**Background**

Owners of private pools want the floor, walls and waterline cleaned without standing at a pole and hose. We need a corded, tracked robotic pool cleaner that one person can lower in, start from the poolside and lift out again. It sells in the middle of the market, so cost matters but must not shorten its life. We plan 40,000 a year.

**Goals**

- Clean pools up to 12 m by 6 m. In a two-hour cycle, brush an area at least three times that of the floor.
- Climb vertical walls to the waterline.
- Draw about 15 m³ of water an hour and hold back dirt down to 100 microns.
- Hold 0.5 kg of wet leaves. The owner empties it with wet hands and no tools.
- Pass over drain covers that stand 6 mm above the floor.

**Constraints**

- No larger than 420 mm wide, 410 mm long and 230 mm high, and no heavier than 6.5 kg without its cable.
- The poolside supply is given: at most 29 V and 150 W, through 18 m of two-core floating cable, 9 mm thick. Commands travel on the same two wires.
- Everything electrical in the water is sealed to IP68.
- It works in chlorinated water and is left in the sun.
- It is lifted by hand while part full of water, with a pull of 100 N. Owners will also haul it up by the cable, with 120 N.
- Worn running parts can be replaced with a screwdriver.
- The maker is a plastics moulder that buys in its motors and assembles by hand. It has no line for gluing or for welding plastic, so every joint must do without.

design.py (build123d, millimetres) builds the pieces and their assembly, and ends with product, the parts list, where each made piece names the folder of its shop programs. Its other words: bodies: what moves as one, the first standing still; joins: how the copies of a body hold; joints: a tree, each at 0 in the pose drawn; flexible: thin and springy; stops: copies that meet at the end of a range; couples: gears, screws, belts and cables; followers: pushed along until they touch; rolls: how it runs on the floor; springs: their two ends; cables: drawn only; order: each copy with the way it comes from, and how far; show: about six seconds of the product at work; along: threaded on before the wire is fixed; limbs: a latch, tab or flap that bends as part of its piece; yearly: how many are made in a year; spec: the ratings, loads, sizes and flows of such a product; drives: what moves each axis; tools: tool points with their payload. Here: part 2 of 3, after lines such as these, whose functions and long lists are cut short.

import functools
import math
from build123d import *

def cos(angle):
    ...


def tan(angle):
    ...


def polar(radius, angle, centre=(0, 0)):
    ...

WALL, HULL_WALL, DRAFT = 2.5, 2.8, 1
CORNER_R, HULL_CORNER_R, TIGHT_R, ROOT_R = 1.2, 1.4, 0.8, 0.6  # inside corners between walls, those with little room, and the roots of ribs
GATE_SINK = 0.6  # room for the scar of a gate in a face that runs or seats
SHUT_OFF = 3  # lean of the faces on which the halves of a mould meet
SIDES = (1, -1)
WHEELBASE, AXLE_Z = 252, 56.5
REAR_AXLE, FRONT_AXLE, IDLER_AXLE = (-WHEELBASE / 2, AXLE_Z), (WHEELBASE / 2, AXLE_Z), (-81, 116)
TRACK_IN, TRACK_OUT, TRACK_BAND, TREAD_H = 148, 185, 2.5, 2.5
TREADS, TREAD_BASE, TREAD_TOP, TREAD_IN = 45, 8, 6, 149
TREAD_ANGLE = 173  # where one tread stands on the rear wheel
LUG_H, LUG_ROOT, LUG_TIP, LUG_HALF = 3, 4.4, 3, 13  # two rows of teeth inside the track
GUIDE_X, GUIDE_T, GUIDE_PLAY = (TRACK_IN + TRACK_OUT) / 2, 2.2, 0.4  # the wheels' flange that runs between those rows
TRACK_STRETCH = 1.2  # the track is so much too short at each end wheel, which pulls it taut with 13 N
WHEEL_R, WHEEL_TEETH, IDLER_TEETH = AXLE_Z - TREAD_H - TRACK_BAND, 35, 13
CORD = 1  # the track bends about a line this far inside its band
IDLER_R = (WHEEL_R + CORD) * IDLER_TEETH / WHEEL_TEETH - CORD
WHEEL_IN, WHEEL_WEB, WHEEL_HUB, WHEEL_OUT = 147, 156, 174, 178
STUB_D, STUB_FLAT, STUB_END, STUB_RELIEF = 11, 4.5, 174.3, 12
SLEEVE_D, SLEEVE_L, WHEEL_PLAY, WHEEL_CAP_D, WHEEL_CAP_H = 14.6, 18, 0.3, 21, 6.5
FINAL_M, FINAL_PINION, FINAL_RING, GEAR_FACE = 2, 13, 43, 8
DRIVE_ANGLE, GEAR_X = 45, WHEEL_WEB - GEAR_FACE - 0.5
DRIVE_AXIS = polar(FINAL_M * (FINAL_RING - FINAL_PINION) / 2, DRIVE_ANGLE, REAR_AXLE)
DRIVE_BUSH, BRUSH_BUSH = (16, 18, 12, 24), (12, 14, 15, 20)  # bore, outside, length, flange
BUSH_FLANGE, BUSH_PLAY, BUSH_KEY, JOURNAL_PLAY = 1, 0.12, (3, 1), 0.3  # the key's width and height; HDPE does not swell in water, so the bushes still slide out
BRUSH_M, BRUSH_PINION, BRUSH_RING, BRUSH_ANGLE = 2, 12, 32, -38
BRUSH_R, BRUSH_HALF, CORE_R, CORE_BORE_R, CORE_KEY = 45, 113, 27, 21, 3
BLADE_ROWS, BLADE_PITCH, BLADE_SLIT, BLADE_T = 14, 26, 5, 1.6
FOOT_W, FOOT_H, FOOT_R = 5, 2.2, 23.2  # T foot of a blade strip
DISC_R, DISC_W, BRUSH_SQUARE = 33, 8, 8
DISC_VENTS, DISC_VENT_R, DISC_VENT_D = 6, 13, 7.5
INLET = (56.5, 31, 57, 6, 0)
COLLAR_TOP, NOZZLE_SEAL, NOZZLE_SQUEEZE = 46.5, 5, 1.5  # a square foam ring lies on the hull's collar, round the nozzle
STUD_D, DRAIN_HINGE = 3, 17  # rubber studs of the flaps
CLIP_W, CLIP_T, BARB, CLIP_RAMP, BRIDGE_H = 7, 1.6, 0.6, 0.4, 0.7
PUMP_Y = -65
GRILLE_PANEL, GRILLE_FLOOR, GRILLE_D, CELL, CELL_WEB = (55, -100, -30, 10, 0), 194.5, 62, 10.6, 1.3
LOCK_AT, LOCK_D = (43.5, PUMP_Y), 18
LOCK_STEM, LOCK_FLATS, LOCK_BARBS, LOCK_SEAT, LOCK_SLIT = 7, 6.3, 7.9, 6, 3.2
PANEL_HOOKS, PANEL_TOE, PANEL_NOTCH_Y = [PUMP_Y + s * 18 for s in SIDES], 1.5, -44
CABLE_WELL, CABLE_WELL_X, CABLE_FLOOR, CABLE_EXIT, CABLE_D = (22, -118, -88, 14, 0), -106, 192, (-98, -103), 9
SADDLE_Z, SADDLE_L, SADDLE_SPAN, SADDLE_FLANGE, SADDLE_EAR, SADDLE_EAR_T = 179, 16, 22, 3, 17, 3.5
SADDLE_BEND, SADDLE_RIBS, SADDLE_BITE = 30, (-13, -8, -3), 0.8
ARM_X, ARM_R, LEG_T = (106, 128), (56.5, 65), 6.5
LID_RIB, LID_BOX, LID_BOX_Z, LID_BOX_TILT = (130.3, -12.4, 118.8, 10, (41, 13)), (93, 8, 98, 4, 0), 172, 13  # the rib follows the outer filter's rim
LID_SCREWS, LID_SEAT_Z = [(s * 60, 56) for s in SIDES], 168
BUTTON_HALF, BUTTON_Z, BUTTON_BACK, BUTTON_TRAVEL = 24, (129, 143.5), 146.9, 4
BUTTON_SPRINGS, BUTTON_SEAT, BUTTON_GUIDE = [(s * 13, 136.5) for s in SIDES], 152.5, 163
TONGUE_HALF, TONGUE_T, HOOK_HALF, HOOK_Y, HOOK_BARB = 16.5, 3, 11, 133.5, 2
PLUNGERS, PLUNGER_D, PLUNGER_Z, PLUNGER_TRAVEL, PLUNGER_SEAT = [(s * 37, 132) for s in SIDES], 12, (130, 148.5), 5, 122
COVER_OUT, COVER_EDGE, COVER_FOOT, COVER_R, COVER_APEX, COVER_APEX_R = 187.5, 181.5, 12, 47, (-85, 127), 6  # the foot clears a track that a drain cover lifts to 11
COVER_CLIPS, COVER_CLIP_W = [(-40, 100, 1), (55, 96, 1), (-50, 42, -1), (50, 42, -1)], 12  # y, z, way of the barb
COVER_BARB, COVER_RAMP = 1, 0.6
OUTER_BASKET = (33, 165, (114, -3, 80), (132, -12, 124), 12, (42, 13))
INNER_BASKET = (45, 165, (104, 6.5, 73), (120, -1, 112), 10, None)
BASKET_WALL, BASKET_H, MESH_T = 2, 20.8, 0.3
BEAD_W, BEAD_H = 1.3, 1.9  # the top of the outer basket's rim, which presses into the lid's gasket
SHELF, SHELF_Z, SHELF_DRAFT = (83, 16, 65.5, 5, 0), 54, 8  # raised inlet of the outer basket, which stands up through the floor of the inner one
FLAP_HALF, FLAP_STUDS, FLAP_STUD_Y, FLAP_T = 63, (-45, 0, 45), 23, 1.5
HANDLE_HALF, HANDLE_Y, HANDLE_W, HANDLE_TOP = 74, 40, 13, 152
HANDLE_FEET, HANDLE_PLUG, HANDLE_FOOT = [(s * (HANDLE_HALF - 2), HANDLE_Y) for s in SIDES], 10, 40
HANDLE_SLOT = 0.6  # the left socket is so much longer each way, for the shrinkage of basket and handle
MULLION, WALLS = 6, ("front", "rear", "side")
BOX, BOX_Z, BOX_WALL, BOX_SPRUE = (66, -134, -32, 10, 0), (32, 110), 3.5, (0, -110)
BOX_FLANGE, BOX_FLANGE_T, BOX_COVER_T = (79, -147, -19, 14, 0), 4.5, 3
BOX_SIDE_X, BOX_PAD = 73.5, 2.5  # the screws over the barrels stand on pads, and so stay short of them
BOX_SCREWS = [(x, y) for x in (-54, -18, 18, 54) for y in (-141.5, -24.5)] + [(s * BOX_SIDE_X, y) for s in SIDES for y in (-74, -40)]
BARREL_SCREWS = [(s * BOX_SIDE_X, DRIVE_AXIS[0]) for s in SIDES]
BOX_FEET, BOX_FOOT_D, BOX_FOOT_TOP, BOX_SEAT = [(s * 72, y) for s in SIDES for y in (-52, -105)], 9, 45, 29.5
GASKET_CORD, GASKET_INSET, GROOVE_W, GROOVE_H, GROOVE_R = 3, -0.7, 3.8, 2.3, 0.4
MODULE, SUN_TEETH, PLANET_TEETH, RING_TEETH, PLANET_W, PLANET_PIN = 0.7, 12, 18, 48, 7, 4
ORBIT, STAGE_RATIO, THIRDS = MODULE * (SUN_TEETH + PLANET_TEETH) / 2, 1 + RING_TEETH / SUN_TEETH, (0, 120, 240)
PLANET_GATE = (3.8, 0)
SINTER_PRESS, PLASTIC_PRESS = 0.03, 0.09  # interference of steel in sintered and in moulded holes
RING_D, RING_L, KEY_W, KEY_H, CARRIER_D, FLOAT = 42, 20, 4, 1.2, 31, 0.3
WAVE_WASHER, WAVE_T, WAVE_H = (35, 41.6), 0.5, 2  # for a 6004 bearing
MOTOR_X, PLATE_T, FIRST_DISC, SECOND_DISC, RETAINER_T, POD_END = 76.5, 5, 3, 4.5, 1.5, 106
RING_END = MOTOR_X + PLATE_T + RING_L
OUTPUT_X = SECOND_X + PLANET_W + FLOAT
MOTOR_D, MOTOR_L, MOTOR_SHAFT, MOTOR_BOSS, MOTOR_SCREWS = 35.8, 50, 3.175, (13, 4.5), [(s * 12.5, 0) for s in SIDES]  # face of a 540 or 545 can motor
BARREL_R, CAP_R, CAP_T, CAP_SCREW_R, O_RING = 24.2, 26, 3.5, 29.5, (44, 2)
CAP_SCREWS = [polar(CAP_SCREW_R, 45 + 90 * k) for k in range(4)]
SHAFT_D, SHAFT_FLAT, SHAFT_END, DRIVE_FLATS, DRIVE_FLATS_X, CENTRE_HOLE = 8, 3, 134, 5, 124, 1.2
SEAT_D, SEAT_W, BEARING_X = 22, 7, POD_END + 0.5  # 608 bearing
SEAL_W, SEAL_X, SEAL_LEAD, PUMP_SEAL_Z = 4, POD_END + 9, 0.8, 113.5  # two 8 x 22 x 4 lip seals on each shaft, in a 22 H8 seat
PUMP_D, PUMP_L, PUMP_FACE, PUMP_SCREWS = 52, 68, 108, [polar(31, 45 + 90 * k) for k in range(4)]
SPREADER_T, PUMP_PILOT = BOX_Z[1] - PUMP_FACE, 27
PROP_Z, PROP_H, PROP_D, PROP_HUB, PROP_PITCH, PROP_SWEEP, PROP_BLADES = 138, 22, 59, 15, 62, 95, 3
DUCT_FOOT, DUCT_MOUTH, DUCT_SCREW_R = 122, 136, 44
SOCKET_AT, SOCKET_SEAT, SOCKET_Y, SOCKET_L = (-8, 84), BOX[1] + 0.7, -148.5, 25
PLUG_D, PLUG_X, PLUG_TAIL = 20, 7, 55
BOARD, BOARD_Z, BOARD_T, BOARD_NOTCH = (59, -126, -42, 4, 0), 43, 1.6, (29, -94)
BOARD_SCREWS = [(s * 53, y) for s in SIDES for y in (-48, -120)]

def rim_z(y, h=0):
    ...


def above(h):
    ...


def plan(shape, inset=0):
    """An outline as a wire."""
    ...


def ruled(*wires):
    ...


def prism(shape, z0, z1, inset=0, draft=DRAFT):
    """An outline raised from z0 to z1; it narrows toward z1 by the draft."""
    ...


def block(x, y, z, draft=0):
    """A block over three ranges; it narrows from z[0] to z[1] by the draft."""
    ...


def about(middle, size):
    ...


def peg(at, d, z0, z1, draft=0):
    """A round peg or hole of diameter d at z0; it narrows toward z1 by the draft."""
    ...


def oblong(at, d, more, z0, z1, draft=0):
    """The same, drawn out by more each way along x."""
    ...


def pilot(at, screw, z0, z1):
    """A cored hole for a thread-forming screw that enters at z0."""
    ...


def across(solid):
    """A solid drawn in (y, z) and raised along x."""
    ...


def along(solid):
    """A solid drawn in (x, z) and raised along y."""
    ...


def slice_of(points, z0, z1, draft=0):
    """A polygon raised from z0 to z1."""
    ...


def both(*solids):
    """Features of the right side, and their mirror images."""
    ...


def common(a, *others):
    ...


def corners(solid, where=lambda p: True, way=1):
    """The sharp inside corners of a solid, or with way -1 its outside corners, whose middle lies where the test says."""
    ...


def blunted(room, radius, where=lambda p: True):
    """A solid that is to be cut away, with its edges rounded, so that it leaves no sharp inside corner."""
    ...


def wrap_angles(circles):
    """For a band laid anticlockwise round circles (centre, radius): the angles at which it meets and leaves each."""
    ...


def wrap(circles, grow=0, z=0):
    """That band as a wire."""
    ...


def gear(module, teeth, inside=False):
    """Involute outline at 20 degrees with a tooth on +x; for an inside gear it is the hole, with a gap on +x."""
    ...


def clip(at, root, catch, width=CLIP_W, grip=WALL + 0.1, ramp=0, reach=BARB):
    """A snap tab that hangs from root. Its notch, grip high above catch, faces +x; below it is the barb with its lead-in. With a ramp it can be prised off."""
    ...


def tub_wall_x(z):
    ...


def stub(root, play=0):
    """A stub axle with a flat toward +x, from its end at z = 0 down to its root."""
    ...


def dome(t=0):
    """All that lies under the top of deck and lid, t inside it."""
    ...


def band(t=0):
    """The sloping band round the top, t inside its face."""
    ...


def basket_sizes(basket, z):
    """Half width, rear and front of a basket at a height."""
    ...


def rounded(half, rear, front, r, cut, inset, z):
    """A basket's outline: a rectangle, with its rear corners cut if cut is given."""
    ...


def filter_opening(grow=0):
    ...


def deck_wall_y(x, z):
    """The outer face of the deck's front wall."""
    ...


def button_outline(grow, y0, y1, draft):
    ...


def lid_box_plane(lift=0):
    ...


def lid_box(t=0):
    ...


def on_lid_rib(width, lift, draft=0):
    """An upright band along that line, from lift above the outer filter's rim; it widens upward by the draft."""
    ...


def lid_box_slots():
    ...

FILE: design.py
def make_lid_panel():
    with BuildPart() as panel:
        # gussets at the corners and in the middle of each side
        (half, rear, front), gussets = LID_BOX[:3], []
        for x, y, turn, reach, rise in ((half, LID_SCREWS[0][1], 0, 34, 0.5), (half, front - 3, 28, 34, 3), (half, rear + 1, -10, 27, 3), (0, front - 2, 90, 18.8, 2), (0, rear, -90, 16.5, 16)):
            foot = LID_BOX_Z - y * tan(LID_BOX_TILT) + 2
            fin = common(block((-3, reach), about(0, 2.4), (foot + 34, foot), 0.6), along(slice_of([(-4, foot), (0, foot), (reach + 1, foot + rise), (reach + 1, 220), (-4, 220)], -2, 2)))
            gussets += both(Pos(x, y) * Rot(0, 0, turn) * fin)[:1 + bool(x)]
        add(common(lid_box().fuse(*gussets), dome(WALL + 0.2)))
        add(blunted(lid_box(2), 1, lambda p: lid_box_plane(2).to_local_coords(p).Z < 1), mode=Mode.SUBTRACT)
        add([common(peg(at, 12, LID_SEAT_Z + 2, 150, -2), lid_box(1)) for at in LID_SCREWS])
        fillet(corners(panel.part, lambda p: any(math.dist((p.X, p.Y), at) < 8 for at in LID_SCREWS)), 1)
        add([peg(at, 8, LID_SEAT_Z, 150, -2) for at in LID_SCREWS] + [peg(at, 3.8, 160, 175) for at in LID_SCREWS], mode=Mode.SUBTRACT)
        add(lid_box_slots(), mode=Mode.SUBTRACT)
    return panel.part


def make_grille_panel():
    centre = (0, PUMP_Y)
    with BuildPart() as panel:
        add(common(prism(GRILLE_PANEL, GRILLE_FLOOR, 210, 0.2), dome()))
        hollow = blunted(common(prism(GRILLE_PANEL, 190, 210, 1.8), dome(2)), TIGHT_R, lambda p: p.Z > GRILLE_FLOOR)
        round_outlet = blunted(common(prism(GRILLE_PANEL, 190, 210, -3), dome(2)).cut(peg(centre, GRILLE_D + 3, 190, 210, -1)), TIGHT_R, lambda p: p.Z > GRILLE_FLOOR and math.dist((p.X, p.Y), centre) < GRILLE_D / 2 + 3)
        add(common(hollow, round_outlet).cut(peg(LOCK_AT, LOCK_STEM + 5, 190, 210, -1), peg(LOCK_AT, LOCK_D + 4, GRILLE_FLOOR + LOCK_SEAT - 2, 210, -1)), mode=Mode.SUBTRACT)
        # honeycomb outlet
        cells, outlet = [], peg(centre, GRILLE_D, 190, 210, 0.7)
        for i in range(-3, 4):
            for j in range(-4, 4):
                at = (i * CELL * cos(30), PUMP_Y + (j + (i + 1) % 2 / 2) * CELL)
                if math.dist(at, centre) < GRILLE_D / 2 + 2:
                    cells.append(common(slice_of([polar((CELL - CELL_WEB) / 2 / cos(30), 60 * k, at) for k in range(6)], 193, 206, 0.7), outlet))
        add(cells, mode=Mode.SUBTRACT)
        add([peg(LOCK_AT, LOCK_BARBS + 0.8, 190, 210, 0.7), peg(LOCK_AT, LOCK_D + 0.6, GRILLE_FLOOR + LOCK_SEAT, 210, -2)], mode=Mode.SUBTRACT)
        add(block((GRILLE_PANEL[0] - 2.4, GRILLE_PANEL[0] + 1), about(PANEL_NOTCH_Y, 8), (210, 190), DRAFT), mode=Mode.SUBTRACT)  # for a fingernail
        # two toes at the edge opposite the lock hook under the deck: the panel is tipped up and slid out
        x, under = 0.2 - GRILLE_PANEL[0], GRILLE_FLOOR - WALL - 0.15
        toe = [(x, GRILLE_FLOOR), (x, under), (x - PANEL_TOE, under), (x - PANEL_TOE + 0.1, under - 1), (x - 0.8, under - 1.8), (x + CLIP_T - 0.1, under - 1.8), (x + CLIP_T, GRILLE_FLOOR)]
        add([common(along(slice_of(toe, y - CLIP_W, y + CLIP_W)), block(about(x, 12), about(y, CLIP_W), (GRILLE_FLOOR, under - 2), DRAFT)) for y in PANEL_HOOKS])
    return panel.part


def make_grille_lock():
    """A coin-slotted head on a split stem. Its flats click into the deck's slot, and a quarter turn frees its barbs."""
    under = -LOCK_SEAT - WALL - 0.1
    with BuildPart() as lock:
        with BuildSketch(Plane.XZ):
            r, barb = LOCK_STEM / 2, LOCK_BARBS / 2
            Polygon((0, 4), (LOCK_D / 2 - 1, 4), (LOCK_D / 2, 3), (LOCK_D / 2, 0), (r, 0), (r, under), (barb, under), (barb, under - 0.5), (r - 0.8, under - 3), (0, under - 3), align=None)
        revolve(axis=Axis.Z)
        add(block(about(0, LOCK_SLIT), about(0, 2 * r + 3), (under - 3, -0.5), DRAFT), mode=Mode.SUBTRACT)
        flats = [block((s * LOCK_FLATS / 2, s * LOCK_D), about(0, LOCK_D), (under, 0)) for s in SIDES]
        add(flats + [block(about(0, LOCK_D), (s * LOCK_FLATS / 2, s * LOCK_D), (under - 3, 0)) for s in SIDES], mode=Mode.SUBTRACT)
        with Locations((0, 0, 4)):
            Box(1.8, LOCK_D, 2.4, mode=Mode.SUBTRACT)
    return lock.part


def make_button():
    z0, z1 = BUTTON_Z[0], BUTTON_Z[0] + TONGUE_T
    with BuildPart() as button:
        add(common(button_outline(0, BUTTON_BACK, 175, 0.8), band().moved(Pos(0, 0.4, 0))))
        hollow = common(button_outline(-TONGUE_T, BUTTON_BACK - 1, 175, 0.8), band(2))
        seats = [along(block(about(x, 1.8), about(z, h), (175, y), 0.8)) for x, z in BUTTON_SPRINGS for h, y in ((12, BUTTON_SEAT), (4.8, BUTTON_BACK + 0.5))]
        add(hollow.cut(*seats), mode=Mode.SUBTRACT)
        # tongue: the lid's hook catches under its rear bar, and its wings stop on the deck's wall
        wing, tail = deck_wall_y(TONGUE_HALF + 4, z1) - WALL - 0.05, HOOK_Y - 4.3
        right = [(TONGUE_HALF + 4, tail), (TONGUE_HALF + 4, wing), (TONGUE_HALF, wing), (TONGUE_HALF, BUTTON_BACK)]
        with BuildSketch(Plane.XY.offset(z0)):
            Polygon(*right, *[(-x, y) for x, y in right[::-1]], align=None)
            with Locations((0, HOOK_Y - 0.3)):
                Rectangle(2 * HOOK_HALF + 2, BUTTON_TRAVEL + 3.2, align=(Align.CENTER, Align.MIN), mode=Mode.SUBTRACT)
        extrude(amount=TONGUE_T)
        add(across(slice_of([(BUTTON_BACK - 30, z1 - 30 * tan(0.8)), (BUTTON_BACK, z1), (BUTTON_BACK - 30, z1 + 1)], -30, 30)), mode=Mode.SUBTRACT)
    return button.part


def make_plunger():
    height = PLUNGER_Z[1] - PLUNGER_Z[0]
    with BuildPart() as plunger:
        Cylinder(PLUNGER_D / 2, 2, align=(Align.CENTER, Align.CENTER, Align.MIN))
        add(peg((0, 0), PLUNGER_D, 2, height, 0.6))
        fillet(plunger.edges().sort_by(Axis.Z)[-1], 4.5)
        Box(PLUNGER_D + 5, 5, 2, align=(Align.CENTER, Align.CENTER, Align.MIN))
        add(peg((0, 0), 8, 0, height - 3, 0.6), mode=Mode.SUBTRACT)
    return plunger.part


def cover_form(t=0):
    """The right side cover as a solid plate, t inside its face."""
    circles = [((y, COVER_FOOT + COVER_R), COVER_R) for y, _ in (REAR_AXLE, FRONT_AXLE)] + [(COVER_APEX, COVER_APEX_R)]
    steps = ((COVER_EDGE - bool(t), 0), (COVER_OUT - 2 - 0.5 * t, 0.15), (COVER_OUT - 0.6 - 0.85 * t, 0.8), (COVER_OUT - t, 2.4))
    plate = across(ruled(*(wrap(circles, -t - inset, x) for x, inset in steps)))
    # a shallow facet along the lower edge
    facet = ruled(*(Wire.make_polygon([(x - t, y, z) for y, z in ((-100 + k, COVER_FOOT - 9), (122 - k, COVER_FOOT - 9), (122 - k - 0.9 * h, COVER_FOOT - 9 + h), (-100 + k + 0.9 * h, COVER_FOOT - 9 + h))]) for x, k, h in ((COVER_OUT - 2.6, 30, 0.5), (COVER_OUT + 0.3, 0, 31))))
    return plate.cut(facet)


def cover_catch(z):
    return tub_wall_x(z) - HULL_WALL - 0.1


def cover_tabs():
    tabs = []
    for y, z, way in COVER_CLIPS:
        catch = cover_catch(z)
        tab = clip((0, 0), COVER_OUT - 1, catch, COVER_CLIP_W, HULL_WALL + 0.25, COVER_RAMP, COVER_BARB).fuse(block((-CLIP_T - 0.6, -0.2), about(0, COVER_CLIP_W + 8), (COVER_OUT - 1, catch + HULL_WALL + 0.25), 0.55))
        tabs.append(Plane((0, y, z), x_dir=(0, 0, way), z_dir=(1, 0, 0)) * tab)
    return tabs


def cover_ring(axle, slot):
    """Fits over a wheel cap; with a slot along the robot it only keeps the cover from turning."""
    (y, z), r, mouth = axle, WHEEL_CAP_D / 2 + 0.15, STUB_END + WALL + 0.5
    outline = lambda grow: Pos(y, z) * prism((r + slot + 0.1, -r, r, r - 0.05, 0), mouth, COVER_OUT - 1, -grow, -0.6 if grow else 0.6)
    return across(outline(1.4).cut(outline(0)))


def make_right_cover():
    with BuildPart() as cover:
        add(cover_form())
        add(cover_form(WALL), mode=Mode.SUBTRACT)
        add([cover_ring(REAR_AXLE, 0), cover_ring(FRONT_AXLE, 1)])
        add(cover_tabs())  # four long clips that snap into the hull's side, and let go to a pull of about 40 N
    return cover.part


def make_left_cover():
    with BuildPart() as cover:
        add(make_right_cover().mirror(Plane.YZ))
    return cover.part


# ---------------------------------------------------------------- tracks and brush
TRACK_WHEELS = [((REAR_AXLE[0] + TRACK_STRETCH, AXLE_Z), WHEEL_R), ((FRONT_AXLE[0] - TRACK_STRETCH, AXLE_Z), WHEEL_R), (IDLER_AXLE, IDLER_R)]


def track_places(count):
    """Evenly spaced places on the inside of the track: (point, outward angle, wheel or None)."""
    runs = []
    for k, ((centre, r), (meet, leave)) in enumerate(zip(TRACK_WHEELS, wrap_angles(TRACK_WHEELS))):
        after, q = TRACK_WHEELS[(k + 1) % 3]
        runs += [(math.radians(leave - meet) * (r + CORD), k, meet, leave), (math.dist(polar(r, leave, centre), polar(q, leave, after)), k, leave, leave)]
    pitch, places = sum(run[0] for run in runs) / count, []
    for i in range(count):
        s = (i * pitch + math.radians((TREAD_ANGLE - runs[0][2]) % 360) * (WHEEL_R + CORD)) % (count * pitch)
        for length, k, a, b in runs:
            if s <= length:
                centre, r = TRACK_WHEELS[k]
                angle = a + (b - a) * s / length
                places.append((polar(s * (a == b), angle + 90, polar(r, angle, centre)), angle, k if a != b else None))
                break
            s -= length
    return places


def make_track():
    """Drawn about its own middle plane, so that it serves on either side. It is moulded as it lies round the wheels, not as a round loop"""
    half, top = (TRACK_OUT - TRACK_IN) / 2, TRACK_BAND + TREAD_H
    ridge = [(TRACK_BAND - 1, TREAD_BASE / 2 + 0.3), (top, TREAD_TOP / 2), (top, 1.6), (top - 0.7, 1.4), (top - 0.7, 0.8), (top, 0.6)]
    tread = slice_of([(r, -s) for r, s in ridge] + ridge[::-1], TREAD_IN - TRACK_IN - half, TRACK_IN - TREAD_IN + half)
    lug = [(1, -LUG_ROOT / 2), (1, LUG_ROOT / 2), (0, LUG_ROOT / 2), (-LUG_H, LUG_TIP / 2), (-LUG_H, -LUG_TIP / 2), (0, -LUG_ROOT / 2)]
    lugs = [slice_of(lug, s * (GUIDE_T / 2 + GUIDE_PLAY), s * LUG_HALF) for s in SIDES]
    with BuildPart() as track:
        with BuildSketch(Plane.YZ):
            add(Face(wrap(TRACK_WHEELS, TRACK_BAND), [wrap(TRACK_WHEELS)]))
        extrude(amount=half, both=True)
        add([across(Pos(*at) * Rot(0, 0, angle) * tread) for at, angle, _ in track_places(TREADS)] + [across(Pos(*at) * Rot(0, 0, angle) * row) for at, angle, _ in track_places(2 * TREADS) for row in lugs])
    return track.part


def make_blade_strip():
    """One row of the brush's sleeve; its blades stand 0.7 past the treads. Every other row is turned end for end, which staggers them."""
    with BuildPart() as strip:
        with BuildSketch():
            with Locations((0, FOOT_R)):
                Rectangle(2 * BRUSH_HALF - 0.4, BRUSH_R - 0.1 - FOOT_R, align=(Align.CENTER, Align.MIN))
            with Locations((BLADE_PITCH / 4, CORE_R + 2)), GridLocations(BLADE_PITCH, 1, 9, 1):
                Rectangle(BLADE_SLIT, BRUSH_R, align=(Align.CENTER, Align.MIN), mode=Mode.SUBTRACT)
        extrude(amount=BLADE_T / 2, both=True)
        end = BRUSH_HALF - 0.2
        right = [(end, -BLADE_T / 2), (end, BLADE_T / 2), (end - 5, FOOT_W / 2)]
        add(along(slice_of([(end - 5, -FOOT_W / 2), *right, *[(-x, z) for x, z in right[::-1]], (5 - end, -FOOT_W / 2)], FOOT_R, FOOT_R + FOOT_H)))
    return strip.part


def brush_core_section():
    with BuildSketch() as section:
        Circle(CORE_R)
        Circle(CORE_BORE_R, mode=Mode.SUBTRACT)
        with PolarLocations(CORE_BORE_R - 1.5, len(THIRDS)):
            Rectangle(5, CORE_KEY)
        with PolarLocations(FOOT_R - 0.15, BLADE_ROWS):
            Rectangle(FOOT_H + 0.3, FOOT_W + 0.3, align=(Align.MIN, Align.CENTER), mode=Mode.SUBTRACT)
            Rectangle(6, BLADE_T + 0.3, align=(Align.MIN, Align.CENTER), mode=Mode.SUBTRACT)
            Rectangle(GATE_SINK, FOOT_W - 2, align=(Align.MAX, Align.CENTER), mode=Mode.SUBTRACT)  # clears the scar of the strip's gate
    return section.sketch


def make_brush_core():
    with BuildPart() as core:
        extrude(brush_core_section(), amount=BRUSH_HALF, both=True)
    return core.part


def make_brush_disc():
    """Closes the slots of the core, and takes the square of the pinion or journal."""
    with BuildPart() as disc:
        add(peg((0, 0), 2 * DISC_R, 0, DISC_W, DRAFT))
        add(blunted(peg((0, 0), 2 * (DISC_R - WALL), DISC_W, WALL, DRAFT), CORNER_R, lambda p: p.Z < WALL + 1), mode=Mode.SUBTRACT)
        # spigot and hub
        slots = [Rot(0, 0, a) * block((CORE_BORE_R - 5, CORE_BORE_R + 1), about(0, CORE_KEY + 0.5), (-11, 0), 0.7) for a in THIRDS]
        add(peg((0, 0), 2 * CORE_BORE_R - 0.5, 0, -10, 0.7).cut(peg((0, 0), 2 * CORE_BORE_R - 5.3, -10, 0, DRAFT), *slots))
        add([peg((0, 0), 15.5, 0, -10, 0.6), peg((0, 0), 15.5, 0, DISC_W, 0.6)])
        fillet(corners(disc.part, lambda p: math.hypot(p.X, p.Y) < CORE_BORE_R - 2.5), TIGHT_R)
        add(block(about(0, BRUSH_SQUARE + 0.4), about(0, BRUSH_SQUARE + 0.4), (DISC_W, -10), 0.6), mode=Mode.SUBTRACT)
        with PolarLocations(DISC_VENT_R, DISC_VENTS):  # the core floods and drains through them
            Hole(DISC_VENT_D / 2)
    return disc.part


def brush_shaft():
    """Square and journal that both ends of the brush share."""
    journal, shoulder, tip = BRUSH_BUSH[0] - JOURNAL_PLAY, BRUSH_HALF + DISC_W + 0.1 - GEAR_X, BRUSH_HALF - 10 - GEAR_X
    with BuildPart() as shaft:
        square = block(about(0, BRUSH_SQUARE + 0.25), about(0, BRUSH_SQUARE + 0.25), (shoulder, tip), 0.6)
        add([peg((0, 0), journal, 0, shoulder, 0.5), common(peg((0, 0), journal, 0, tip, 0.5), square)])  # the square's corners stay within the journal
        add([peg((0, 0), 6.4, 0, shoulder + 2, 0.6), peg((0, 0), 4, shoulder + 2, tip, 0.6)], mode=Mode.SUBTRACT)
    return shaft.part


def make_brush_pinion():
    with BuildPart() as pinion:
        extrude(gear(BRUSH_M, BRUSH_PINION), amount=GEAR_FACE, dir=(0, 0, 1))
        add([peg((0, 0), 13, GEAR_FACE, 3, DRAFT), peg((0, 0), 6.4, 3, 0)], mode=Mode.SUBTRACT)
        add(brush_shaft())
    return pinion.part


def make_brush_journal():
    with BuildPart() as journal:
        add(peg((0, 0), 18, 0, GEAR_FACE, DRAFT))
        add([peg((0, 0), 13, GEAR_FACE, 3, DRAFT), peg((0, 0), 6.4, 3, 0)], mode=Mode.SUBTRACT)
        add(brush_shaft())
    return journal.part


# ---------------------------------------------------------------- wheels; z = 0 is the inner face
def wheel(teeth, r):
    """A drum with two rows of teeth for the track, a guide flange between them, and a ribbed web on its hub; still solid behind the web."""
    guide, web, hub, out = (x - WHEEL_IN for x in (GUIDE_X, WHEEL_WEB, WHEEL_HUB, WHEEL_OUT))
    root, points = r - LUG_H - 0.3, []
    for k in range(teeth):
        at, foot, top = 360 * (k + 0.5) / teeth, 180 / teeth - math.degrees((LUG_TIP / 2 + 0.9) / root), 180 / teeth - math.degrees((LUG_ROOT / 2 + 0.9) / r)
        points += [polar(root, at - foot), polar(r - 0.05, at - top), polar(r - 0.05, at + top), polar(root, at + foot)]
    with BuildPart() as drum_:
        add([peg((0, 0), 2 * r, *about(guide, GUIDE_T)), slice_of(points, guide - GUIDE_T / 2, 0, 0.55), slice_of(points, guide + GUIDE_T / 2, out, 0.55)])
        add(peg((0, 0), 2 * (root - 2.2), out, web + WALL, 0.8), mode=Mode.SUBTRACT)
        add(peg((0, 0), SLEEVE_D + 6, web + 1, hub, DRAFT))
        if r > 30:
            add([Rot(0, 0, 45 + 90 * k) * block((7, root - 2), about(dy, 2), (web + 1, hub - 6), 0.6) for k in range(4) for dy in (-4, 4)])
        fillet(corners(drum_.part, lambda p: abs(p.Z - web - WALL) < 0.01 and math.hypot(p.X, p.Y) < root - 2), TIGHT_R)
        add(peg((0, 0), SLEEVE_D + WHEEL_PLAY, hub, web - 0.1, 0.6), mode=Mode.SUBTRACT)
    return drum_.part


def wheel_windows(outer):
    web = WHEEL_WEB - WHEEL_IN
    with BuildSketch(Plane.XY.offset(web - 0.1)) as windows:
        Circle(outer)
        Circle(15, mode=Mode.SUBTRACT)
        Rectangle(2 * outer + 2, 13, rotation=45, mode=Mode.SUBTRACT)
        Rectangle(2 * outer + 2, 13, rotation=-45, mode=Mode.SUBTRACT)
        fillet(windows.vertices().filter_by(lambda v: min(abs(v.X), abs(v.Y)) > 0.01), 3)
    return windows.sketch


def make_rear_wheel():
    web = WHEEL_WEB - WHEEL_IN
    with BuildPart() as rear:
        add(wheel(WHEEL_TEETH, WHEEL_R))
        extrude(Pos(0, 0, web) * gear(FINAL_M, FINAL_RING, True), amount=GEAR_FACE, dir=(0, 0, -1), mode=Mode.SUBTRACT)
        add(blunted(peg((0, 0), FINAL_M * (FINAL_RING + 3.5), 0, web - GEAR_FACE), ROOT_R, lambda p: p.Z > 0.1), mode=Mode.SUBTRACT)
        extrude(wheel_windows(36), amount=WALL + 0.2, dir=(0, 0, 1), mode=Mode.SUBTRACT)
    return rear.part


def make_front_wheel():
    web = WHEEL_WEB - WHEEL_IN
    with BuildPart() as front:
        add(wheel(WHEEL_TEETH, WHEEL_R))
        add(peg((0, 0), 2 * (WHEEL_R - LUG_H - 2.8), 0, web, 0.6), mode=Mode.SUBTRACT)
        add(peg((0, 0), BRUSH_M * BRUSH_RING + 10, web, web - GEAR_FACE, 0.6))
        fillet(corners(front.part, lambda p: abs(p.Z - web) < 0.01 and SLEEVE_D < math.hypot(p.X, p.Y) < WHEEL_R - LUG_H - 2), CORNER_R)
        extrude(Pos(0, 0, web) * gear(BRUSH_M, BRUSH_RING, True), amount=GEAR_FACE, dir=(0, 0, -1), mode=Mode.SUBTRACT)
        extrude(wheel_windows(25), amount=WALL + 0.2, dir=(0, 0, 1), mode=Mode.SUBTRACT)
    return front.part

def make_idler():
    with BuildPart() as idler:
        add(wheel(IDLER_TEETH, IDLER_R))
        add(peg((0, 0), 2 * (IDLER_R - LUG_H - 2.7), 0, WHEEL_WEB - WHEEL_IN, 0.6), mode=Mode.SUBTRACT)
    return idler.part


def make_wheel_cap():
    """Its sleeve is keyed on the stub and takes the wheel's wear; its rim locates the side cover. z = 0 is the stub's end."""
    with BuildPart() as cap:
        add(peg((0, 0), WHEEL_CAP_D, 0, WHEEL_CAP_H, 0.6))
        chamfer(cap.edges().sort_by(Axis.Z)[-1], 0.8)
        add(peg((0, 0), SLEEVE_D, 0, -SLEEVE_L, 0.6))
        add([stub(-SLEEVE_L, 0.05), peg((0, 0), WHEEL_CAP_D - 4, WHEEL_CAP_H, WALL, DRAFT)], mode=Mode.SUBTRACT)
        Hole(2.25)
    return cap.part


def make_drive_pinion():
    """Runs in a bush in the hull's side, and slides onto the two flats of the output shaft. z = 0 is the inner face of the teeth."""
    nose, floor = DRIVE_FLATS_X + 0.5 - GEAR_X, SHAFT_END + 1 - GEAR_X
    with BuildPart() as pinion:
        extrude(gear(FINAL_M, FINAL_PINION), amount=GEAR_FACE, dir=(0, 0, 1))
        add(peg((0, 0), DRIVE_BUSH[0] - JOURNAL_PLAY, 0, nose, 0.5))
        pocket = common(peg((0, 0), SHAFT_D + 0.6, nose, floor, 0.6), block(about(0, 12), about(0, DRIVE_FLATS + 0.3), (nose, floor), 0.55))
        mouth = common(peg((0, 0), SHAFT_D + 2.2, nose, nose + 0.8, 45), block(about(0, 14), about(0, DRIVE_FLATS + 1.9), (nose, nose + 0.8), 45))
        add([peg((0, 0), 15, GEAR_FACE, 3, DRAFT), peg((0, 0), 10, 3, floor + WALL, 0.6), pocket, mouth], mode=Mode.SUBTRACT)
    return pinion.part


def keyed_bush(bore, outside, length, flange):
    """Slides into the hull's side, where a pinion or journal holds it in. z = 0 is the underside of its flange."""
    end = BUSH_FLANGE - length
    with BuildPart() as sleeve:
        add([peg((0, 0), flange, 0, BUSH_FLANGE, DRAFT), peg((0, 0), outside, 0, end, 0.6)])
        add(block((bore / 2 + 0.4, outside / 2 + BUSH_KEY[1]), about(0, BUSH_KEY[0]), (0, end), 0.6))
        add(peg((0, 0), bore, BUSH_FLANGE, end - 1, 0.5), mode=Mode.SUBTRACT)
    return sleeve.part


def make_drive_bush():
    return keyed_bush(*DRIVE_BUSH)


def make_brush_bush():
    return keyed_bush(*BRUSH_BUSH)


# ---------------------------------------------------------------- planetary drives, greased and inside the sealed box; z points outward
def make_motor_plate():
    """Zinc, so that it leads the motor's heat into the ring gear and the wet barrel."""
    with BuildPart() as plate:
        add(peg((0, 0), RING_D, PLATE_T, 0, 1.5))
        add([Rot(0, 0, a) * block((RING_D / 2 - KEY_H - 0.3, RING_D / 2 + 1.5), about(0, KEY_W + 0.6), (0, PLATE_T), 2) for a in THIRDS], mode=Mode.SUBTRACT)
        add([peg((0, 0), MOTOR_BOSS[0] + 0.05, 0, PLATE_T, -2.6), *(peg(at, 3.3, 0, PLATE_T, -2.6) for at in MOTOR_SCREWS), *(peg(at, 6.72, PLATE_T, PLATE_T - 2, 45) for at in MOTOR_SCREWS)], mode=Mode.SUBTRACT)
        add([peg(polar(13.3, a + b), 6.5, PLATE_T, 2, 4) for a in (90, 270) for b in (-38, 0, 38)], mode=Mode.SUBTRACT)  # cored out; the pockets hold grease
    return plate.part


def make_ring_gear():
    with BuildPart() as ring:
        with BuildSketch():
            Circle(RING_D / 2)
            add(gear(MODULE, RING_TEETH, True), mode=Mode.SUBTRACT)
        extrude(amount=RING_L)
        add([Rot(0, 0, a) * block((RING_D / 2 - KEY_H - 0.1, RING_D / 2 + 1.5), about(0, KEY_W + 0.2), (0, RING_L)) for a in THIRDS], mode=Mode.SUBTRACT)
    return ring.part


def make_sun():
    with BuildPart() as sun:
        extrude(Rot(0, 0, 180 / SUN_TEETH) * gear(MODULE, SUN_TEETH), amount=PLANET_W, dir=(0, 0, 1))
        Hole((MOTOR_SHAFT - SINTER_PRESS) / 2)
    return sun.part


def make_planet():
    with BuildPart() as planet:
        extrude(gear(MODULE, PLANET_TEETH), amount=PLANET_W, dir=(0, 0, 1))
        Hole(PLANET_PIN / 2 + 0.08)
        chamfer(planet.edges().filter_by(GeomType.CIRCLE).filter_by(lambda edge: edge.is_closed), 0.4)
        add(peg(PLANET_GATE, 2.2, 0, GATE_SINK, 10), mode=Mode.SUBTRACT)  # pocket for the gate
    return planet.part


def carrier_disc(thickness):
    with BuildPart() as disc:
        with BuildSketch():
            Circle(CARRIER_D / 2)
            with PolarLocations(ORBIT, len(THIRDS)):
                Circle((PLANET_PIN - SINTER_PRESS) / 2, mode=Mode.SUBTRACT)
        extrude(amount=thickness)
    return disc.part


def make_first_carrier():
    """Carries the sun of the second stage, and runs on the end of the motor's shaft."""
    with BuildPart() as carrier:
        add(carrier_disc(FIRST_DISC))
        extrude(Pos(0, 0, FIRST_DISC) * Rot(0, 0, 180 / SUN_TEETH) * gear(MODULE, SUN_TEETH), amount=PLANET_W, dir=(0, 0, 1))
        Hole(MOTOR_SHAFT / 2 + 0.05)
    return carrier.part


def make_second_carrier():
    with BuildPart() as carrier:
        add(carrier_disc(SECOND_DISC))
        with BuildSketch():
            Circle((SHAFT_D - SINTER_PRESS) / 2)
            Rectangle(SHAFT_D, 2 * SHAFT_FLAT, mode=Mode.INTERSECT)
        extrude(amount=SECOND_DISC, mode=Mode.SUBTRACT)
    return carrier.part


def shaft_profile():
    """(radius, z) along the output shaft: flatted end, collar, and the length for bearing, seals and pinion."""
    r, collar, end = SHAFT_D / 2, BEARING_X - OUTPUT_X, SHAFT_END - OUTPUT_X
    return [(r - 0.3, 0), (r, 0.3), (r, SECOND_DISC), (r + 1, SECOND_DISC), (r + 1, collar), (r, collar), (r, end - 1), (r - 0.5, end)]


def make_output_shaft():
    with BuildPart() as shaft:
        with BuildSketch(Plane.XZ):
            Polygon((0, 0), *shaft_profile(), (CENTRE_HOLE * tan(30), SHAFT_END - OUTPUT_X), (0, SHAFT_END - OUTPUT_X - CENTRE_HOLE), align=None)
        revolve(axis=Axis.Z)
        add([block(about(0, 12), (s * SHAFT_FLAT, s * 6), (0, SECOND_DISC)) for s in SIDES], mode=Mode.SUBTRACT)
        add([block(about(0, 12), (s * DRIVE_FLATS / 2, s * 6), (DRIVE_FLATS_X - OUTPUT_X, SHAFT_END - OUTPUT_X)) for s in SIDES], mode=Mode.SUBTRACT)
    return shaft.part


def make_bearing_retainer():
    """The wave washer presses it onto the end cap; its boss keeps the bearing in its seat."""
    outer, rim_ = RING_D - 3, RING_END + WAVE_H - POD_END + RETAINER_T
    with BuildPart() as retainer:
        add([peg((0, 0), outer, rim_, RETAINER_T), peg((0, 0), SEAT_D - 0.4, RETAINER_T, RETAINER_T + BEARING_X - POD_END - 0.15)])
        add(peg((0, 0), WAVE_WASHER[0], rim_, 0), mode=Mode.SUBTRACT)
        Hole(SEAT_D / 2 - 2)
        add(block((outer / 2 - GATE_SINK, outer), about(0, outer), (rim_, RETAINER_T)), mode=Mode.SUBTRACT)  # flat for the gate
    return retainer.part


def cap_bosses():
    """Four bosses on webs round a drive's barrel, for the end cap."""
    webs = [Rot(0, 0, 45 + 90 * k) * block((20, CAP_SCREW_R), about(0, 2), (POD_END, 57), -0.55) for k in range(4)]
    bosses = [web.fuse(peg(at, 5.4, POD_END, 57, -0.55)).solid() for web, at in zip(webs, CAP_SCREWS)]
    return [boss.fillet(ROOT_R, corners(boss)) for boss in bosses]


def make_end_cap():
    """Its spigot centres it in the barrel, and only its sealing face bottoms."""
    bearing, seal, (bore, cord) = BEARING_X - POD_END, SEAL_X - POD_END, O_RING
    top = seal + 2 * SEAL_W + SEAL_LEAD
    with BuildPart() as cap:
        add([peg((0, 0), 2 * CAP_R, 0, CAP_T, DRAFT), peg((0, 0), SEAT_D + 6.6, 0, top, DRAFT)])
        fillet(corners(cap.part), CAP_T / 2)
        add([Rot(0, 0, 45 + 90 * k) * prism((3.5, 20, CAP_SCREW_R + 3.5, 3.2, 0), 0, CAP_T) for k in range(4)])
        inner, outer = RING_D / 2 - 1.25, RING_D / 2 + 0.25
        add(turned((inner, 0), (inner, -2.2), (outer - 0.5, -2.2), (outer, -1.7), (outer, 0)))
        with BuildSketch(Plane.XZ):
            r, s = (SEAT_D - PLASTIC_PRESS) / 2, SEAT_D / 2
            Polygon((0, 0), (r + 0.4, 0), (r, 0.4), (r, bearing + SEAT_W), (r - 2.5, bearing + SEAT_W), (r - 2.5, seal), (s, seal), (s, top - SEAL_LEAD), (s + 0.4, top), (0, top), align=None)
            with Locations((bore / 2 - 0.1, 0)):
                Rectangle(1.35 * cord, 0.78 * cord, align=(Align.MIN, Align.MIN))
        revolve(axis=Axis.Z, mode=Mode.SUBTRACT)
        fillet(corners(cap.part, lambda p: abs(p.Z - 0.78 * cord) < 0.01 and math.hypot(p.X, p.Y) < CAP_R - 1), GROOVE_R)
        with Locations(*CAP_SCREWS):
            Hole(1.6)
    return cap.part


# ---------------------------------------------------------------- motor box and pump
def box_form(t=0):
    top = BOX_Z[1] + bool(t)
    return prism(BOX, top, BOX_Z[0] + t, t - bool(t) * tan(DRAFT))


def barrel_bore():
    """With three keys for the ring gear, and three ledges for the motor plate."""
    ledges = [Rot(0, 0, a + 60) * block((MOTOR_D / 2 + 0.8, RING_D / 2 + 1.5), about(0, KEY_W), (57, MOTOR_X), 0.55) for a in THIRDS]
    keys = [Rot(0, 0, a) * block((RING_D / 2 - KEY_H - 0.2, RING_D / 2 + 1.5), about(0, KEY_W + 0.4), (57, RING_END - 0.5), 0.55) for a in THIRDS]
    return across(Pos(*DRIVE_AXIS) * peg((0, 0), RING_D + 0.65, POD_END + 0.1, 58, 0.55).cut(*ledges, *keys))


def socket_hole():
    return along(peg(SOCKET_AT, 16.2, BOX[1] - 2, BOX[1] + 6).fuse(peg(SOCKET_AT, 23.5, BOX[1] - 2, SOCKET_SEAT)))  # M16 panel socket


def make_motor_box():
    (floor, top), under = BOX_Z, BOX_Z[1] - BOX_FLANGE_T
    with BuildPart() as box:
        add([box_form(), ruled(Pos(0, 0, top) * plan(BOX_FLANGE), Pos(0, 0, under + 0.3) * plan(BOX_FLANGE, 0.1), Pos(0, 0, under) * plan(BOX, 1))])
        fillet(corners(box.part), BOX_WALL / 2)
        add([peg(at, 8, top - 1, top - 11, DRAFT) for at in BOX_SCREWS])
        fillet(corners(box.part), TIGHT_R)
        add(both(across(peg(DRIVE_AXIS, 2 * BARREL_R, POD_END, 57, -0.55))))
        fillet(corners(box.part, lambda p: math.dist((p.Y, p.Z), DRIVE_AXIS) < BARREL_R + 1), CORNER_R)
        add(both(*(across(Pos(*DRIVE_AXIS) * boss) for boss in cap_bosses()), across(block(about(DRIVE_AXIS[0], 5.4), (top - 10, top - 1), (BOX_SIDE_X + 3.5, BOX[0] - 2), -0.55))))
        add([peg(at, BOX_FOOT_D, BOX_SEAT, BOX_FOOT_TOP, -DRAFT) for at in BOX_FEET] + [block((math.copysign(62, x), x), about(y, 3.5), (BOX_FOOT_TOP, floor), DRAFT) for x, y in BOX_FEET])
        add(peg(BOX_SPRUE, 5, floor + 1, BOX_SEAT, -DRAFT))  # what is left of the sprue
        add(blunted(box_form(BOX_WALL), BOX_WALL / 2, lambda p: p.Z < floor + BOX_WALL + 1), mode=Mode.SUBTRACT)
        add([peg(at, 6.5, BOARD_Z, floor + 1, -DRAFT) for at in BOARD_SCREWS])
        groove = prism(BOX, top + 1, top - GROOVE_H, GASKET_INSET - GROOVE_W / 2, 0).cut(prism(BOX, top + 2, top - 3, GASKET_INSET + GROOVE_W / 2, 0))
        holes = [blunted(groove, GROOVE_R, lambda p: p.Z < top), socket_hole(), *both(barrel_bore(), *(across(Pos(*DRIVE_AXIS) * pilot(at, 2.9, POD_END + 0.5, POD_END - 25)) for at in CAP_SCREWS))]
        holes += [pilot(at, 3.5, top + 1, top - 12) for at in BOX_SCREWS] + [pilot(at, 3.5, top + 1, top - 11.5 + BOX_PAD) for at in BARREL_SCREWS]
        holes += [pilot(at, 4.2, BOX_SEAT, BOX_FOOT_TOP) for at in BOX_FEET]
        add(holes + [pilot(at, 2.9, BOARD_Z + 1, BOARD_Z - 8.6) for at in BOARD_SCREWS], mode=Mode.SUBTRACT)
    return box.part


def make_box_gasket():
    with BuildPart() as gasket:
        path = plan(BOX, GASKET_INSET)
        with BuildSketch(Plane(path @ 0, z_dir=path % 0)):
            Circle(GASKET_CORD / 2)
        sweep(path=path)
    return gasket.part


def duct_screws():
    return [polar(DUCT_SCREW_R, 45 + 90 * k, (0, PUMP_Y)) for k in range(4)]


def make_box_cover():
    under, top, centre = BOX_Z[1], BOX_Z[1] + BOX_COVER_T, (0, PUMP_Y)
    motor_screws, mouth = [(x, y + PUMP_Y) for x, y in PUMP_SCREWS], PUMP_SEAL_Z + 2 * SEAL_W + SEAL_LEAD
    with BuildPart() as cover:
        add(prism(BOX_FLANGE, under, top))
        add(prism(BOX, under, under - 3, BOX_WALL + 0.3, 3).cut(prism(BOX, under, under - 3, BOX_WALL + 2.3, -3)))
        add([block(about(0, 128), about(y, 2), (top, top + 3), DRAFT) for y in (-133, -101, -33)] + [block(about(s * 63, 2), (-133, -33), (top, top + 3), DRAFT) for s in SIDES])
        # seat of the lip seals, pilot and bosses for the pump motor, bosses for the duct, pads for two screws
        add([peg(centre, SEAT_D + 6.6, under, mouth, DRAFT), peg(centre, PUMP_PILOT, under, PUMP_FACE + 0.3, DRAFT)])
        add([peg(at, 8, under, top + 8, DRAFT) for at in motor_screws] + [peg(at, 8, under, DUCT_FOOT, DRAFT) for at in duct_screws()] + [peg(at, 8, under, top + BOX_PAD, DRAFT) for at in BARREL_SCREWS])
        holes = [peg(centre, SEAT_D, mouth, PUMP_SEAL_Z), peg(centre, SEAT_D + 0.8, mouth, mouth - 1, 25), peg(centre, SEAT_D + 0.1, PUMP_FACE, PUMP_FACE + 3.2), peg(centre, SHAFT_D + 2, under - 1, top + 1)]
        holes += [pilot(at, 3.5, under - 1, top + 6) for at in motor_screws] + [pilot(at, 3.5, DUCT_FOOT + 1, top - 0.5) for at in duct_screws()]
        add(holes + [peg(at, 3.8, under - 1, top + BOX_PAD + 1) for at in BOX_SCREWS + BARREL_SCREWS], mode=Mode.SUBTRACT)
        fillet(corners(cover.part, lambda p: abs(p.Z - top) < 0.01), BOX_COVER_T / 3)
    return cover.part


def make_heat_spreader():
    """Clamped with thermal paste between the pump motor's face and the wet cover. It passes about 0.6 W/K from can to pool, so that 20 W of loss leave the can under 65 C."""
    with BuildPart() as spreader:
        with BuildSketch():
            add(Face(plan(BOX, BOX_WALL + 2.6)))
            with Locations((0, PUMP_Y)):
                Circle(PUMP_PILOT / 2 + 0.2, mode=Mode.SUBTRACT)
                with Locations(*PUMP_SCREWS):
                    Circle(1.9, mode=Mode.SUBTRACT)
        extrude(amount=SPREADER_T, dir=(0, 0, 1))
    return spreader.part


def make_cable_saddle():
    """One of two like halves that are screwed together round the cable and up under the deck. Three ribs bite into the jacket and take a haul on it;
    the trumpet above them lets it bend no tighter than 30. z = 0 is the top of the ear.."""
    r, top, tube = CABLE_D / 2, CABLE_FLOOR + 1.5 - SADDLE_Z, PLUG_D / 2 + 0.3
    flare = lambda z: (r + SADDLE_BEND - math.sqrt(SADDLE_BEND ** 2 - z ** 2), z)
    with BuildPart() as saddle:
        with BuildSketch(Plane.XZ):
            with BuildLine():
                ribs = [p for z in SADDLE_RIBS for p in ((r, z - 1.2), (r - SADDLE_BITE, z - 0.2), (r - SADDLE_BITE, z + 0.2), (r, z + 1.2))]
                Polyline(flare(top - 1), (tube - 1.4, top), (tube - 0.5, top), (tube, top - 0.5), (tube, top - 4.5), (r + 3, 3), (r + 3, -SADDLE_L), (r, -SADDLE_L), *ribs, flare(0))
                ThreePointArc(flare(0), flare(top / 2), flare(top - 1))
            make_face()
        revolve(axis=Axis.Z)
        add([across(block((s * (r + 1), s * (SADDLE_SPAN / 2 + 4)), (-SADDLE_L, 0), (0, SADDLE_FLANGE), DRAFT)) for s in SIDES])
        add(across(peg((-SADDLE_SPAN / 2, -SADDLE_L / 2), 7, 0, 8, DRAFT)))
        # ear with an open slot, between two ribs
        end, rise = SADDLE_EAR + 4, (SADDLE_EAR - 2) * tan(0.6)
        add(across(block(about(0, 12), (-9, rise), (0, end), 0.6).cut(block(about(0, 7.2), (-12, -SADDLE_EAR_T - rise), (0, end), -0.6))).cut(peg((0, 0), CABLE_D + 4, -SADDLE_L, 1)))
        slot = peg((SADDLE_EAR, 0), 3.8, 1, -4).fuse(block((SADDLE_EAR, SADDLE_EAR + 5), about(0, 3.8), (1, -4)))
        add([slot, across(peg((SADDLE_SPAN / 2, -SADDLE_L / 2), 3.8, -1, 4)), across(pilot((-SADDLE_SPAN / 2, -SADDLE_L / 2), 3.5, 0, 9))], mode=Mode.SUBTRACT)
        split(bisect_by=Plane.YZ, keep=Keep.TOP)
    return saddle.part


def duct_windows():
    """Four wide windows, which leave a leg under each screw."""
    return [Rot(0, 0, 90 * k) * slice_of([(9, 0), (60, -51), (60, 51)], -1, DUCT_MOUTH - DUCT_FOOT - 4.5, 2) for k in range(4)]


def make_duct():
    r, mouth, top = GRILLE_D / 2, DUCT_MOUTH - DUCT_FOOT, GRILLE_FLOOR - WALL - 0.3 - DUCT_FOOT
    with BuildPart() as duct:
        with BuildSketch(Plane.XZ):
            Polygon((r + 4.2, 0), (DUCT_SCREW_R + 5, 0), (DUCT_SCREW_R + 5, WALL), (r + 6.4, WALL), (r + 6.2, mouth - 4), (r + 2.2, mouth + 1), (r + 1.6, top), (r - 0.6, top), (r, mouth), (r + 4, mouth - 5), align=None)
        revolve(axis=Axis.Z)
        add(duct_windows(), mode=Mode.SUBTRACT)
        with PolarLocations(DUCT_SCREW_R, 4, 45):
            Hole(1.9)
    return duct.part


def blade(below, above_, inner=PROP_HUB / 2 - 1, outer=PROP_D / 2, past=0):
    """A band of the propeller's helix between two heights."""
    turns = [-past + (PROP_SWEEP + 2 * past) * k / 6 for k in range(7)]
    return Solid.make_loft([Rot(0, 0, -a) * Pos(0, 0, 3 + PROP_PITCH * a / 360) * Wire.make_polygon([(inner, 0, below), (outer, 0, below), (outer, 0, above_), (inner, 0, above_)]) for a in turns])


def under_blade(top, inner, outer):
    """All that lies under a blade, up to top from its middle; at the blade's upper end it leans outward."""
    height = 3 + PROP_PITCH * PROP_SWEEP / 360 + top
    wedge = across(slice_of([(0, height), (0, height - PROP_H), (-PROP_H * tan(SHUT_OFF), height - PROP_H)], inner, outer))
    return blade(top - PROP_H, top, inner, outer).fuse(Rot(0, 0, -PROP_SWEEP) * wedge)


def make_propeller():
    with BuildPart() as propeller:
        add([Rot(0, 0, 360 * k / PROP_BLADES) * blade(-1.1, 1.1) for k in range(PROP_BLADES)])
        # the hub tapers away from the blades on both of their sides
        add(peg((0, 0), PROP_HUB, 0, PROP_H, 0.7))
        add([Rot(0, 0, 360 * k / PROP_BLADES) * common(under_blade(0, PROP_HUB / 2 - 2, PROP_HUB), peg((0, 0), PROP_HUB + 0.1, 0, PROP_H, -0.7)) for k in range(PROP_BLADES)])
        bore = common(peg((0, 0), SHAFT_D + 0.45, 0, PROP_H - WALL, 0.7), block((-6, SHAFT_FLAT + 0.22), (-6, 6), (0, PROP_H), 0.65))
        add([bore, peg((0, 0), 4.3, 0, PROP_H)], mode=Mode.SUBTRACT)
    return propeller.part


def make_board():
    with BuildPart() as board:
        with BuildSketch():
            add(Face(plan(BOARD)))
            with Locations((0, BOARD_NOTCH[1])):
                RectangleRounded(2 * BOARD_NOTCH[0], 80, 8, align=(Align.CENTER, Align.MIN), mode=Mode.SUBTRACT)
            with Locations(*BOARD_SCREWS):
                Circle(1.6, mode=Mode.SUBTRACT)
        extrude(amount=BOARD_T, dir=(0, 0, 1))
    return board.part


# ---------------------------------------------------------------- filters, inlet, flaps and floats
def basket_form(basket, t=0):
    return ruled(*(rounded(*basket_sizes(basket, z), *basket[4:], t, z) for z in (basket[0] + t, 195 + t)))


def basket_field(basket, wall):
    """Corners (along the wall, z) of the windows in the "front", "rear" or "side" wall, anticlockwise from the lower left."""
    def ends(z):
        half, rear, front = basket_sizes(basket, z)
        cut, r = basket[5] or (0, 0), basket[4]
        if wall == "side":
            return rear + (cut[1] + r if cut[1] else r + 3), front - r - 3
        half -= cut[0] + 6 if cut[0] and wall == "rear" else r + 3
        return -half, half
    low = basket[0] + 9
    tops = {"front": (135, 135), "rear": (148, 148), "side": (144, 136)}[wall]
    return [(ends(low)[0], low), (ends(low)[1], low), (ends(tops[1])[1], tops[1]), (ends(tops[0])[0], tops[0])]


def basket_windows(basket, wall):
    a, b, c, d = (Vector(*p) for p in basket_field(basket, wall))
    columns, rows, panes = 2 if wall == "side" else 4, (0, 0.45, 1), []
    for i in range(columns):
        for j in range(2):
            corners = []
            for u, v in ((i, j), (i + 1, j), (i + 1, j + 1), (i, j + 1)):
                p = (a + (b - a) * (u / columns)) * (1 - rows[v]) + (d + (c - d) * (u / columns)) * rows[v]
                corners.append((p.X + MULLION / 2 * (0 < u < columns) * (1 if u == i else -1), p.Y + MULLION / 2 * (v == 1) * (1 if v == j else -1)))
            panes.append(corners)
    if wall == "side":
        return both(*(across(slice_of(p, 98, 140)) for p in panes))
    return [along(slice_of(p, *((71, 130) if wall == "front" else (-30, 10)))) for p in panes]


def mesh_seat(basket, wall):
    """The plane of a mesh panel on the inside of its wall, and its corners in that plane."""
    corners = []
    for (u, z), (du, dz) in zip(basket_field(basket, wall), ((-1, -1), (1, -1), (1, 1), (-1, 1))):
        half, rear, front = basket_sizes(basket, z + 2.5 * dz)
        corners.append(Vector({"front": (u + 2 * du, front - BASKET_WALL), "rear": (u + 2 * du, rear + BASKET_WALL), "side": (half - BASKET_WALL, u + 2 * du)}[wall]) + Vector(0, 0, z + 2.5 * dz))
    normal = (corners[1] - corners[0]).cross(corners[3] - corners[0]).normalized()
    seat = Plane(corners[0], x_dir=corners[1] - corners[0], z_dir=normal * math.copysign(1, normal.dot(Vector(0, 40, 90) - corners[0])))
    return seat, [tuple(seat.to_local_coords(p))[:2] for p in corners]


def mesh(basket, wall):
    with BuildPart() as panel:  # woven polyester, 150 micron in the inner basket and 60 in the outer; the weave is left plain
        add(slice_of(mesh_seat(basket, wall)[1], 0, MESH_T))
    return panel.part


def mesh_places(basket, wall):
    seat = mesh_seat(basket, wall)[0]
    flip = lambda v: Vector(-v.X, v.Y, v.Z)
    return [seat.location] + [Plane(flip(seat.origin + seat.z_dir * MESH_T), x_dir=flip(seat.x_dir), z_dir=-flip(seat.z_dir)).location] * (wall == "side")


def make_outer_front_mesh():
    return mesh(OUTER_BASKET, "front")


def make_outer_rear_mesh():
    return mesh(OUTER_BASKET, "rear")


def make_outer_side_mesh():
    return mesh(OUTER_BASKET, "side")


def make_inner_front_mesh():
    return mesh(INNER_BASKET, "front")


def make_inner_rear_mesh():
    return mesh(INNER_BASKET, "rear")


def make_inner_side_mesh():
    return mesh(INNER_BASKET, "side")


def over_filter(lift=0):
    """All that lies more than lift above the outer basket's rim, whose rear rises to follow the lid."""
    right = [(122, 150), (122, 159), (84, 179), (50, 185)]
    return Pos(0, 0, lift) * above(BASKET_H).cut(along(slice_of(right + [(-x, z) for x, z in right[::-1]], -30, 8)))


def shelf(t=0):
    """The raised inlet as a solid, t inside its face."""
    return prism(SHELF, SHELF_Z - t, OUTER_BASKET[0] - bool(t), t, -SHELF_DRAFT)


def make_outer_basket():
    """It carries the handle, so that one pull lifts both baskets."""
    floor, t, (half, _, front) = OUTER_BASKET[0], BASKET_WALL, OUTER_BASKET[3]
    with BuildPart() as basket:
        add(basket_form(OUTER_BASKET))
        # flange that fills the deck's opening, notched for the hinge arms; eight gussets under it lead it in
        add(common(filter_opening(-0.5), over_filter(-t - BEAD_H)).cut(*both(block((ARM_X[0] - 1, ARM_X[1] + 1), (-30, -8.7), (140, 200)))))
        gusset = along(slice_of([(0, 0.5), (0, 0), (-6, -6), (-6, 0.5)], -1, 1))
        add(both(*(Pos(x, y, rim_z(y, BASKET_H - BEAD_H - t)) * Rot(0, 0, turn) * gusset for x, y, turn in ((80, front - 4, 90), (half, 95, 0), (half, 20, 0), (122, -5.4, -73)))))
        add([over_filter(-BEAD_H), basket_form(OUTER_BASKET, t)], mode=Mode.SUBTRACT)
        add(on_lid_rib(BEAD_W, -BEAD_H).cut(over_filter()))
        add([shelf(), *both(block(about(93, 2), (20, 60), (floor + 1, INNER_BASKET[0]), DRAFT))])
        add(shelf(t), mode=Mode.SUBTRACT)
        # under the shelf: the bead that presses on the nozzle's seal, and the sockets of the handle
        bead = COLLAR_TOP + NOZZLE_SEAL - NOZZLE_SQUEEZE
        add([prism(INLET, bead, SHELF_Z - 1, -3, -3).cut(prism(INLET, bead, SHELF_Z - 1, -1, 3)), *(peg(at, HANDLE_PLUG + 4.6, SHELF_Z - 1, HANDLE_FOOT - t, 0.6) for at in HANDLE_FEET)])
        holes = [prism(INLET, SHELF_Z - 3, SHELF_Z + 1, 0.5, 0), *(peg((x, FLAP_STUD_Y), STUD_D, SHELF_Z - 3, SHELF_Z + 1) for x in FLAP_STUDS)]
        for d, z0, draft in ((HANDLE_PLUG + 0.5, SHELF_Z, 0.6), (3.2, floor, 0)):
            holes += [peg(HANDLE_FEET[0], d, z0, HANDLE_FOOT, draft), oblong(HANDLE_FEET[1], d, HANDLE_SLOT, z0, HANDLE_FOOT, draft)]
        add(holes + [w for wall in WALLS for w in basket_windows(OUTER_BASKET, wall)], mode=Mode.SUBTRACT)
    return basket.part


def make_inner_basket():
    """It stands on two ribs in the outer basket, and is lifted off over the handle."""
    t = BASKET_WALL
    with BuildPart() as basket:
        add(basket_form(INNER_BASKET))
        # six fins keep it in the middle of the outer basket
        fins = both(block((100, 140), about(50, 2.4), (170, rim_z(50, 9)), 0.6), block(about(53, 2.4), (-20, 10), (170, 151), 0.6), block(about(53, 2.4), (95, 130), (170, 138), 0.6))
        add([common(fin, basket_form(OUTER_BASKET, t + 0.4)) for fin in fins])
        add([above(BASKET_H), basket_form(INNER_BASKET, t), shelf(-0.6)], mode=Mode.SUBTRACT)
        add([w for wall in WALLS for w in basket_windows(INNER_BASKET, wall)], mode=Mode.SUBTRACT)
    return basket.part


def make_basket_handle():
    floor, arch, feet = HANDLE_FOOT, (HANDLE_HALF, 0, HANDLE_TOP, 24, 0), [(x, 0) for x, _ in HANDLE_FEET]
    with BuildPart() as handle:
        add([along(prism(arch, 0, s * HANDLE_W / 2, 0, 0.6).cut(prism(arch, 0, s * HANDLE_W / 2, 3, -0.6))) for s in SIDES])
        add(along(prism(arch, -1.5, 1.5, 1, 0).cut(prism((HANDLE_HALF - 8, 0, HANDLE_TOP - 10, 17, 0), -2, 2, 0, 0))))  # rib
        split(bisect_by=Plane.XY.offset(SHELF_Z + 1), keep=Keep.TOP)
        # plugs that stand in the basket's sockets and are screwed from below
        add([peg(at, HANDLE_PLUG, floor, SHELF_Z) for at in feet] + [peg(at, HANDLE_PLUG + 4.4, SHELF_Z, SHELF_Z + WALL) for at in feet])
        add([pilot(at, 2.9, floor, floor + 12) for at in feet], mode=Mode.SUBTRACT)
    return handle.part


def rubber_stud(at, z, grip):
    """A stud that is pulled through its hole; grip is signed."""
    way = math.copysign(1, grip)
    return peg(at, STUD_D, z, z + grip).fuse(peg(at, STUD_D + 1.2, z + grip, z + grip + way * 2.5, 25))


def make_inlet_flap():
    """Lifts in the flow, and falls shut on the dirt when the pump stops."""
    half, rear, front = FLAP_HALF, SHELF[1] + 2, SHELF[2] - 1.5
    with BuildPart() as flap:
        add(prism((half, rear, front, 3, 0), SHELF_Z, SHELF_Z + FLAP_T, 0, 0))
        with Locations((0, (INLET[1] + INLET[2]) / 2 + 1, SHELF_Z + FLAP_T)), GridLocations(11, 1, 11, 1):
            Box(1.5, 27, 1, align=(Align.CENTER, Align.CENTER, Align.MIN))
        add([rubber_stud((x, FLAP_STUD_Y), SHELF_Z, -BASKET_WALL) for x in FLAP_STUDS])
    return flap.part
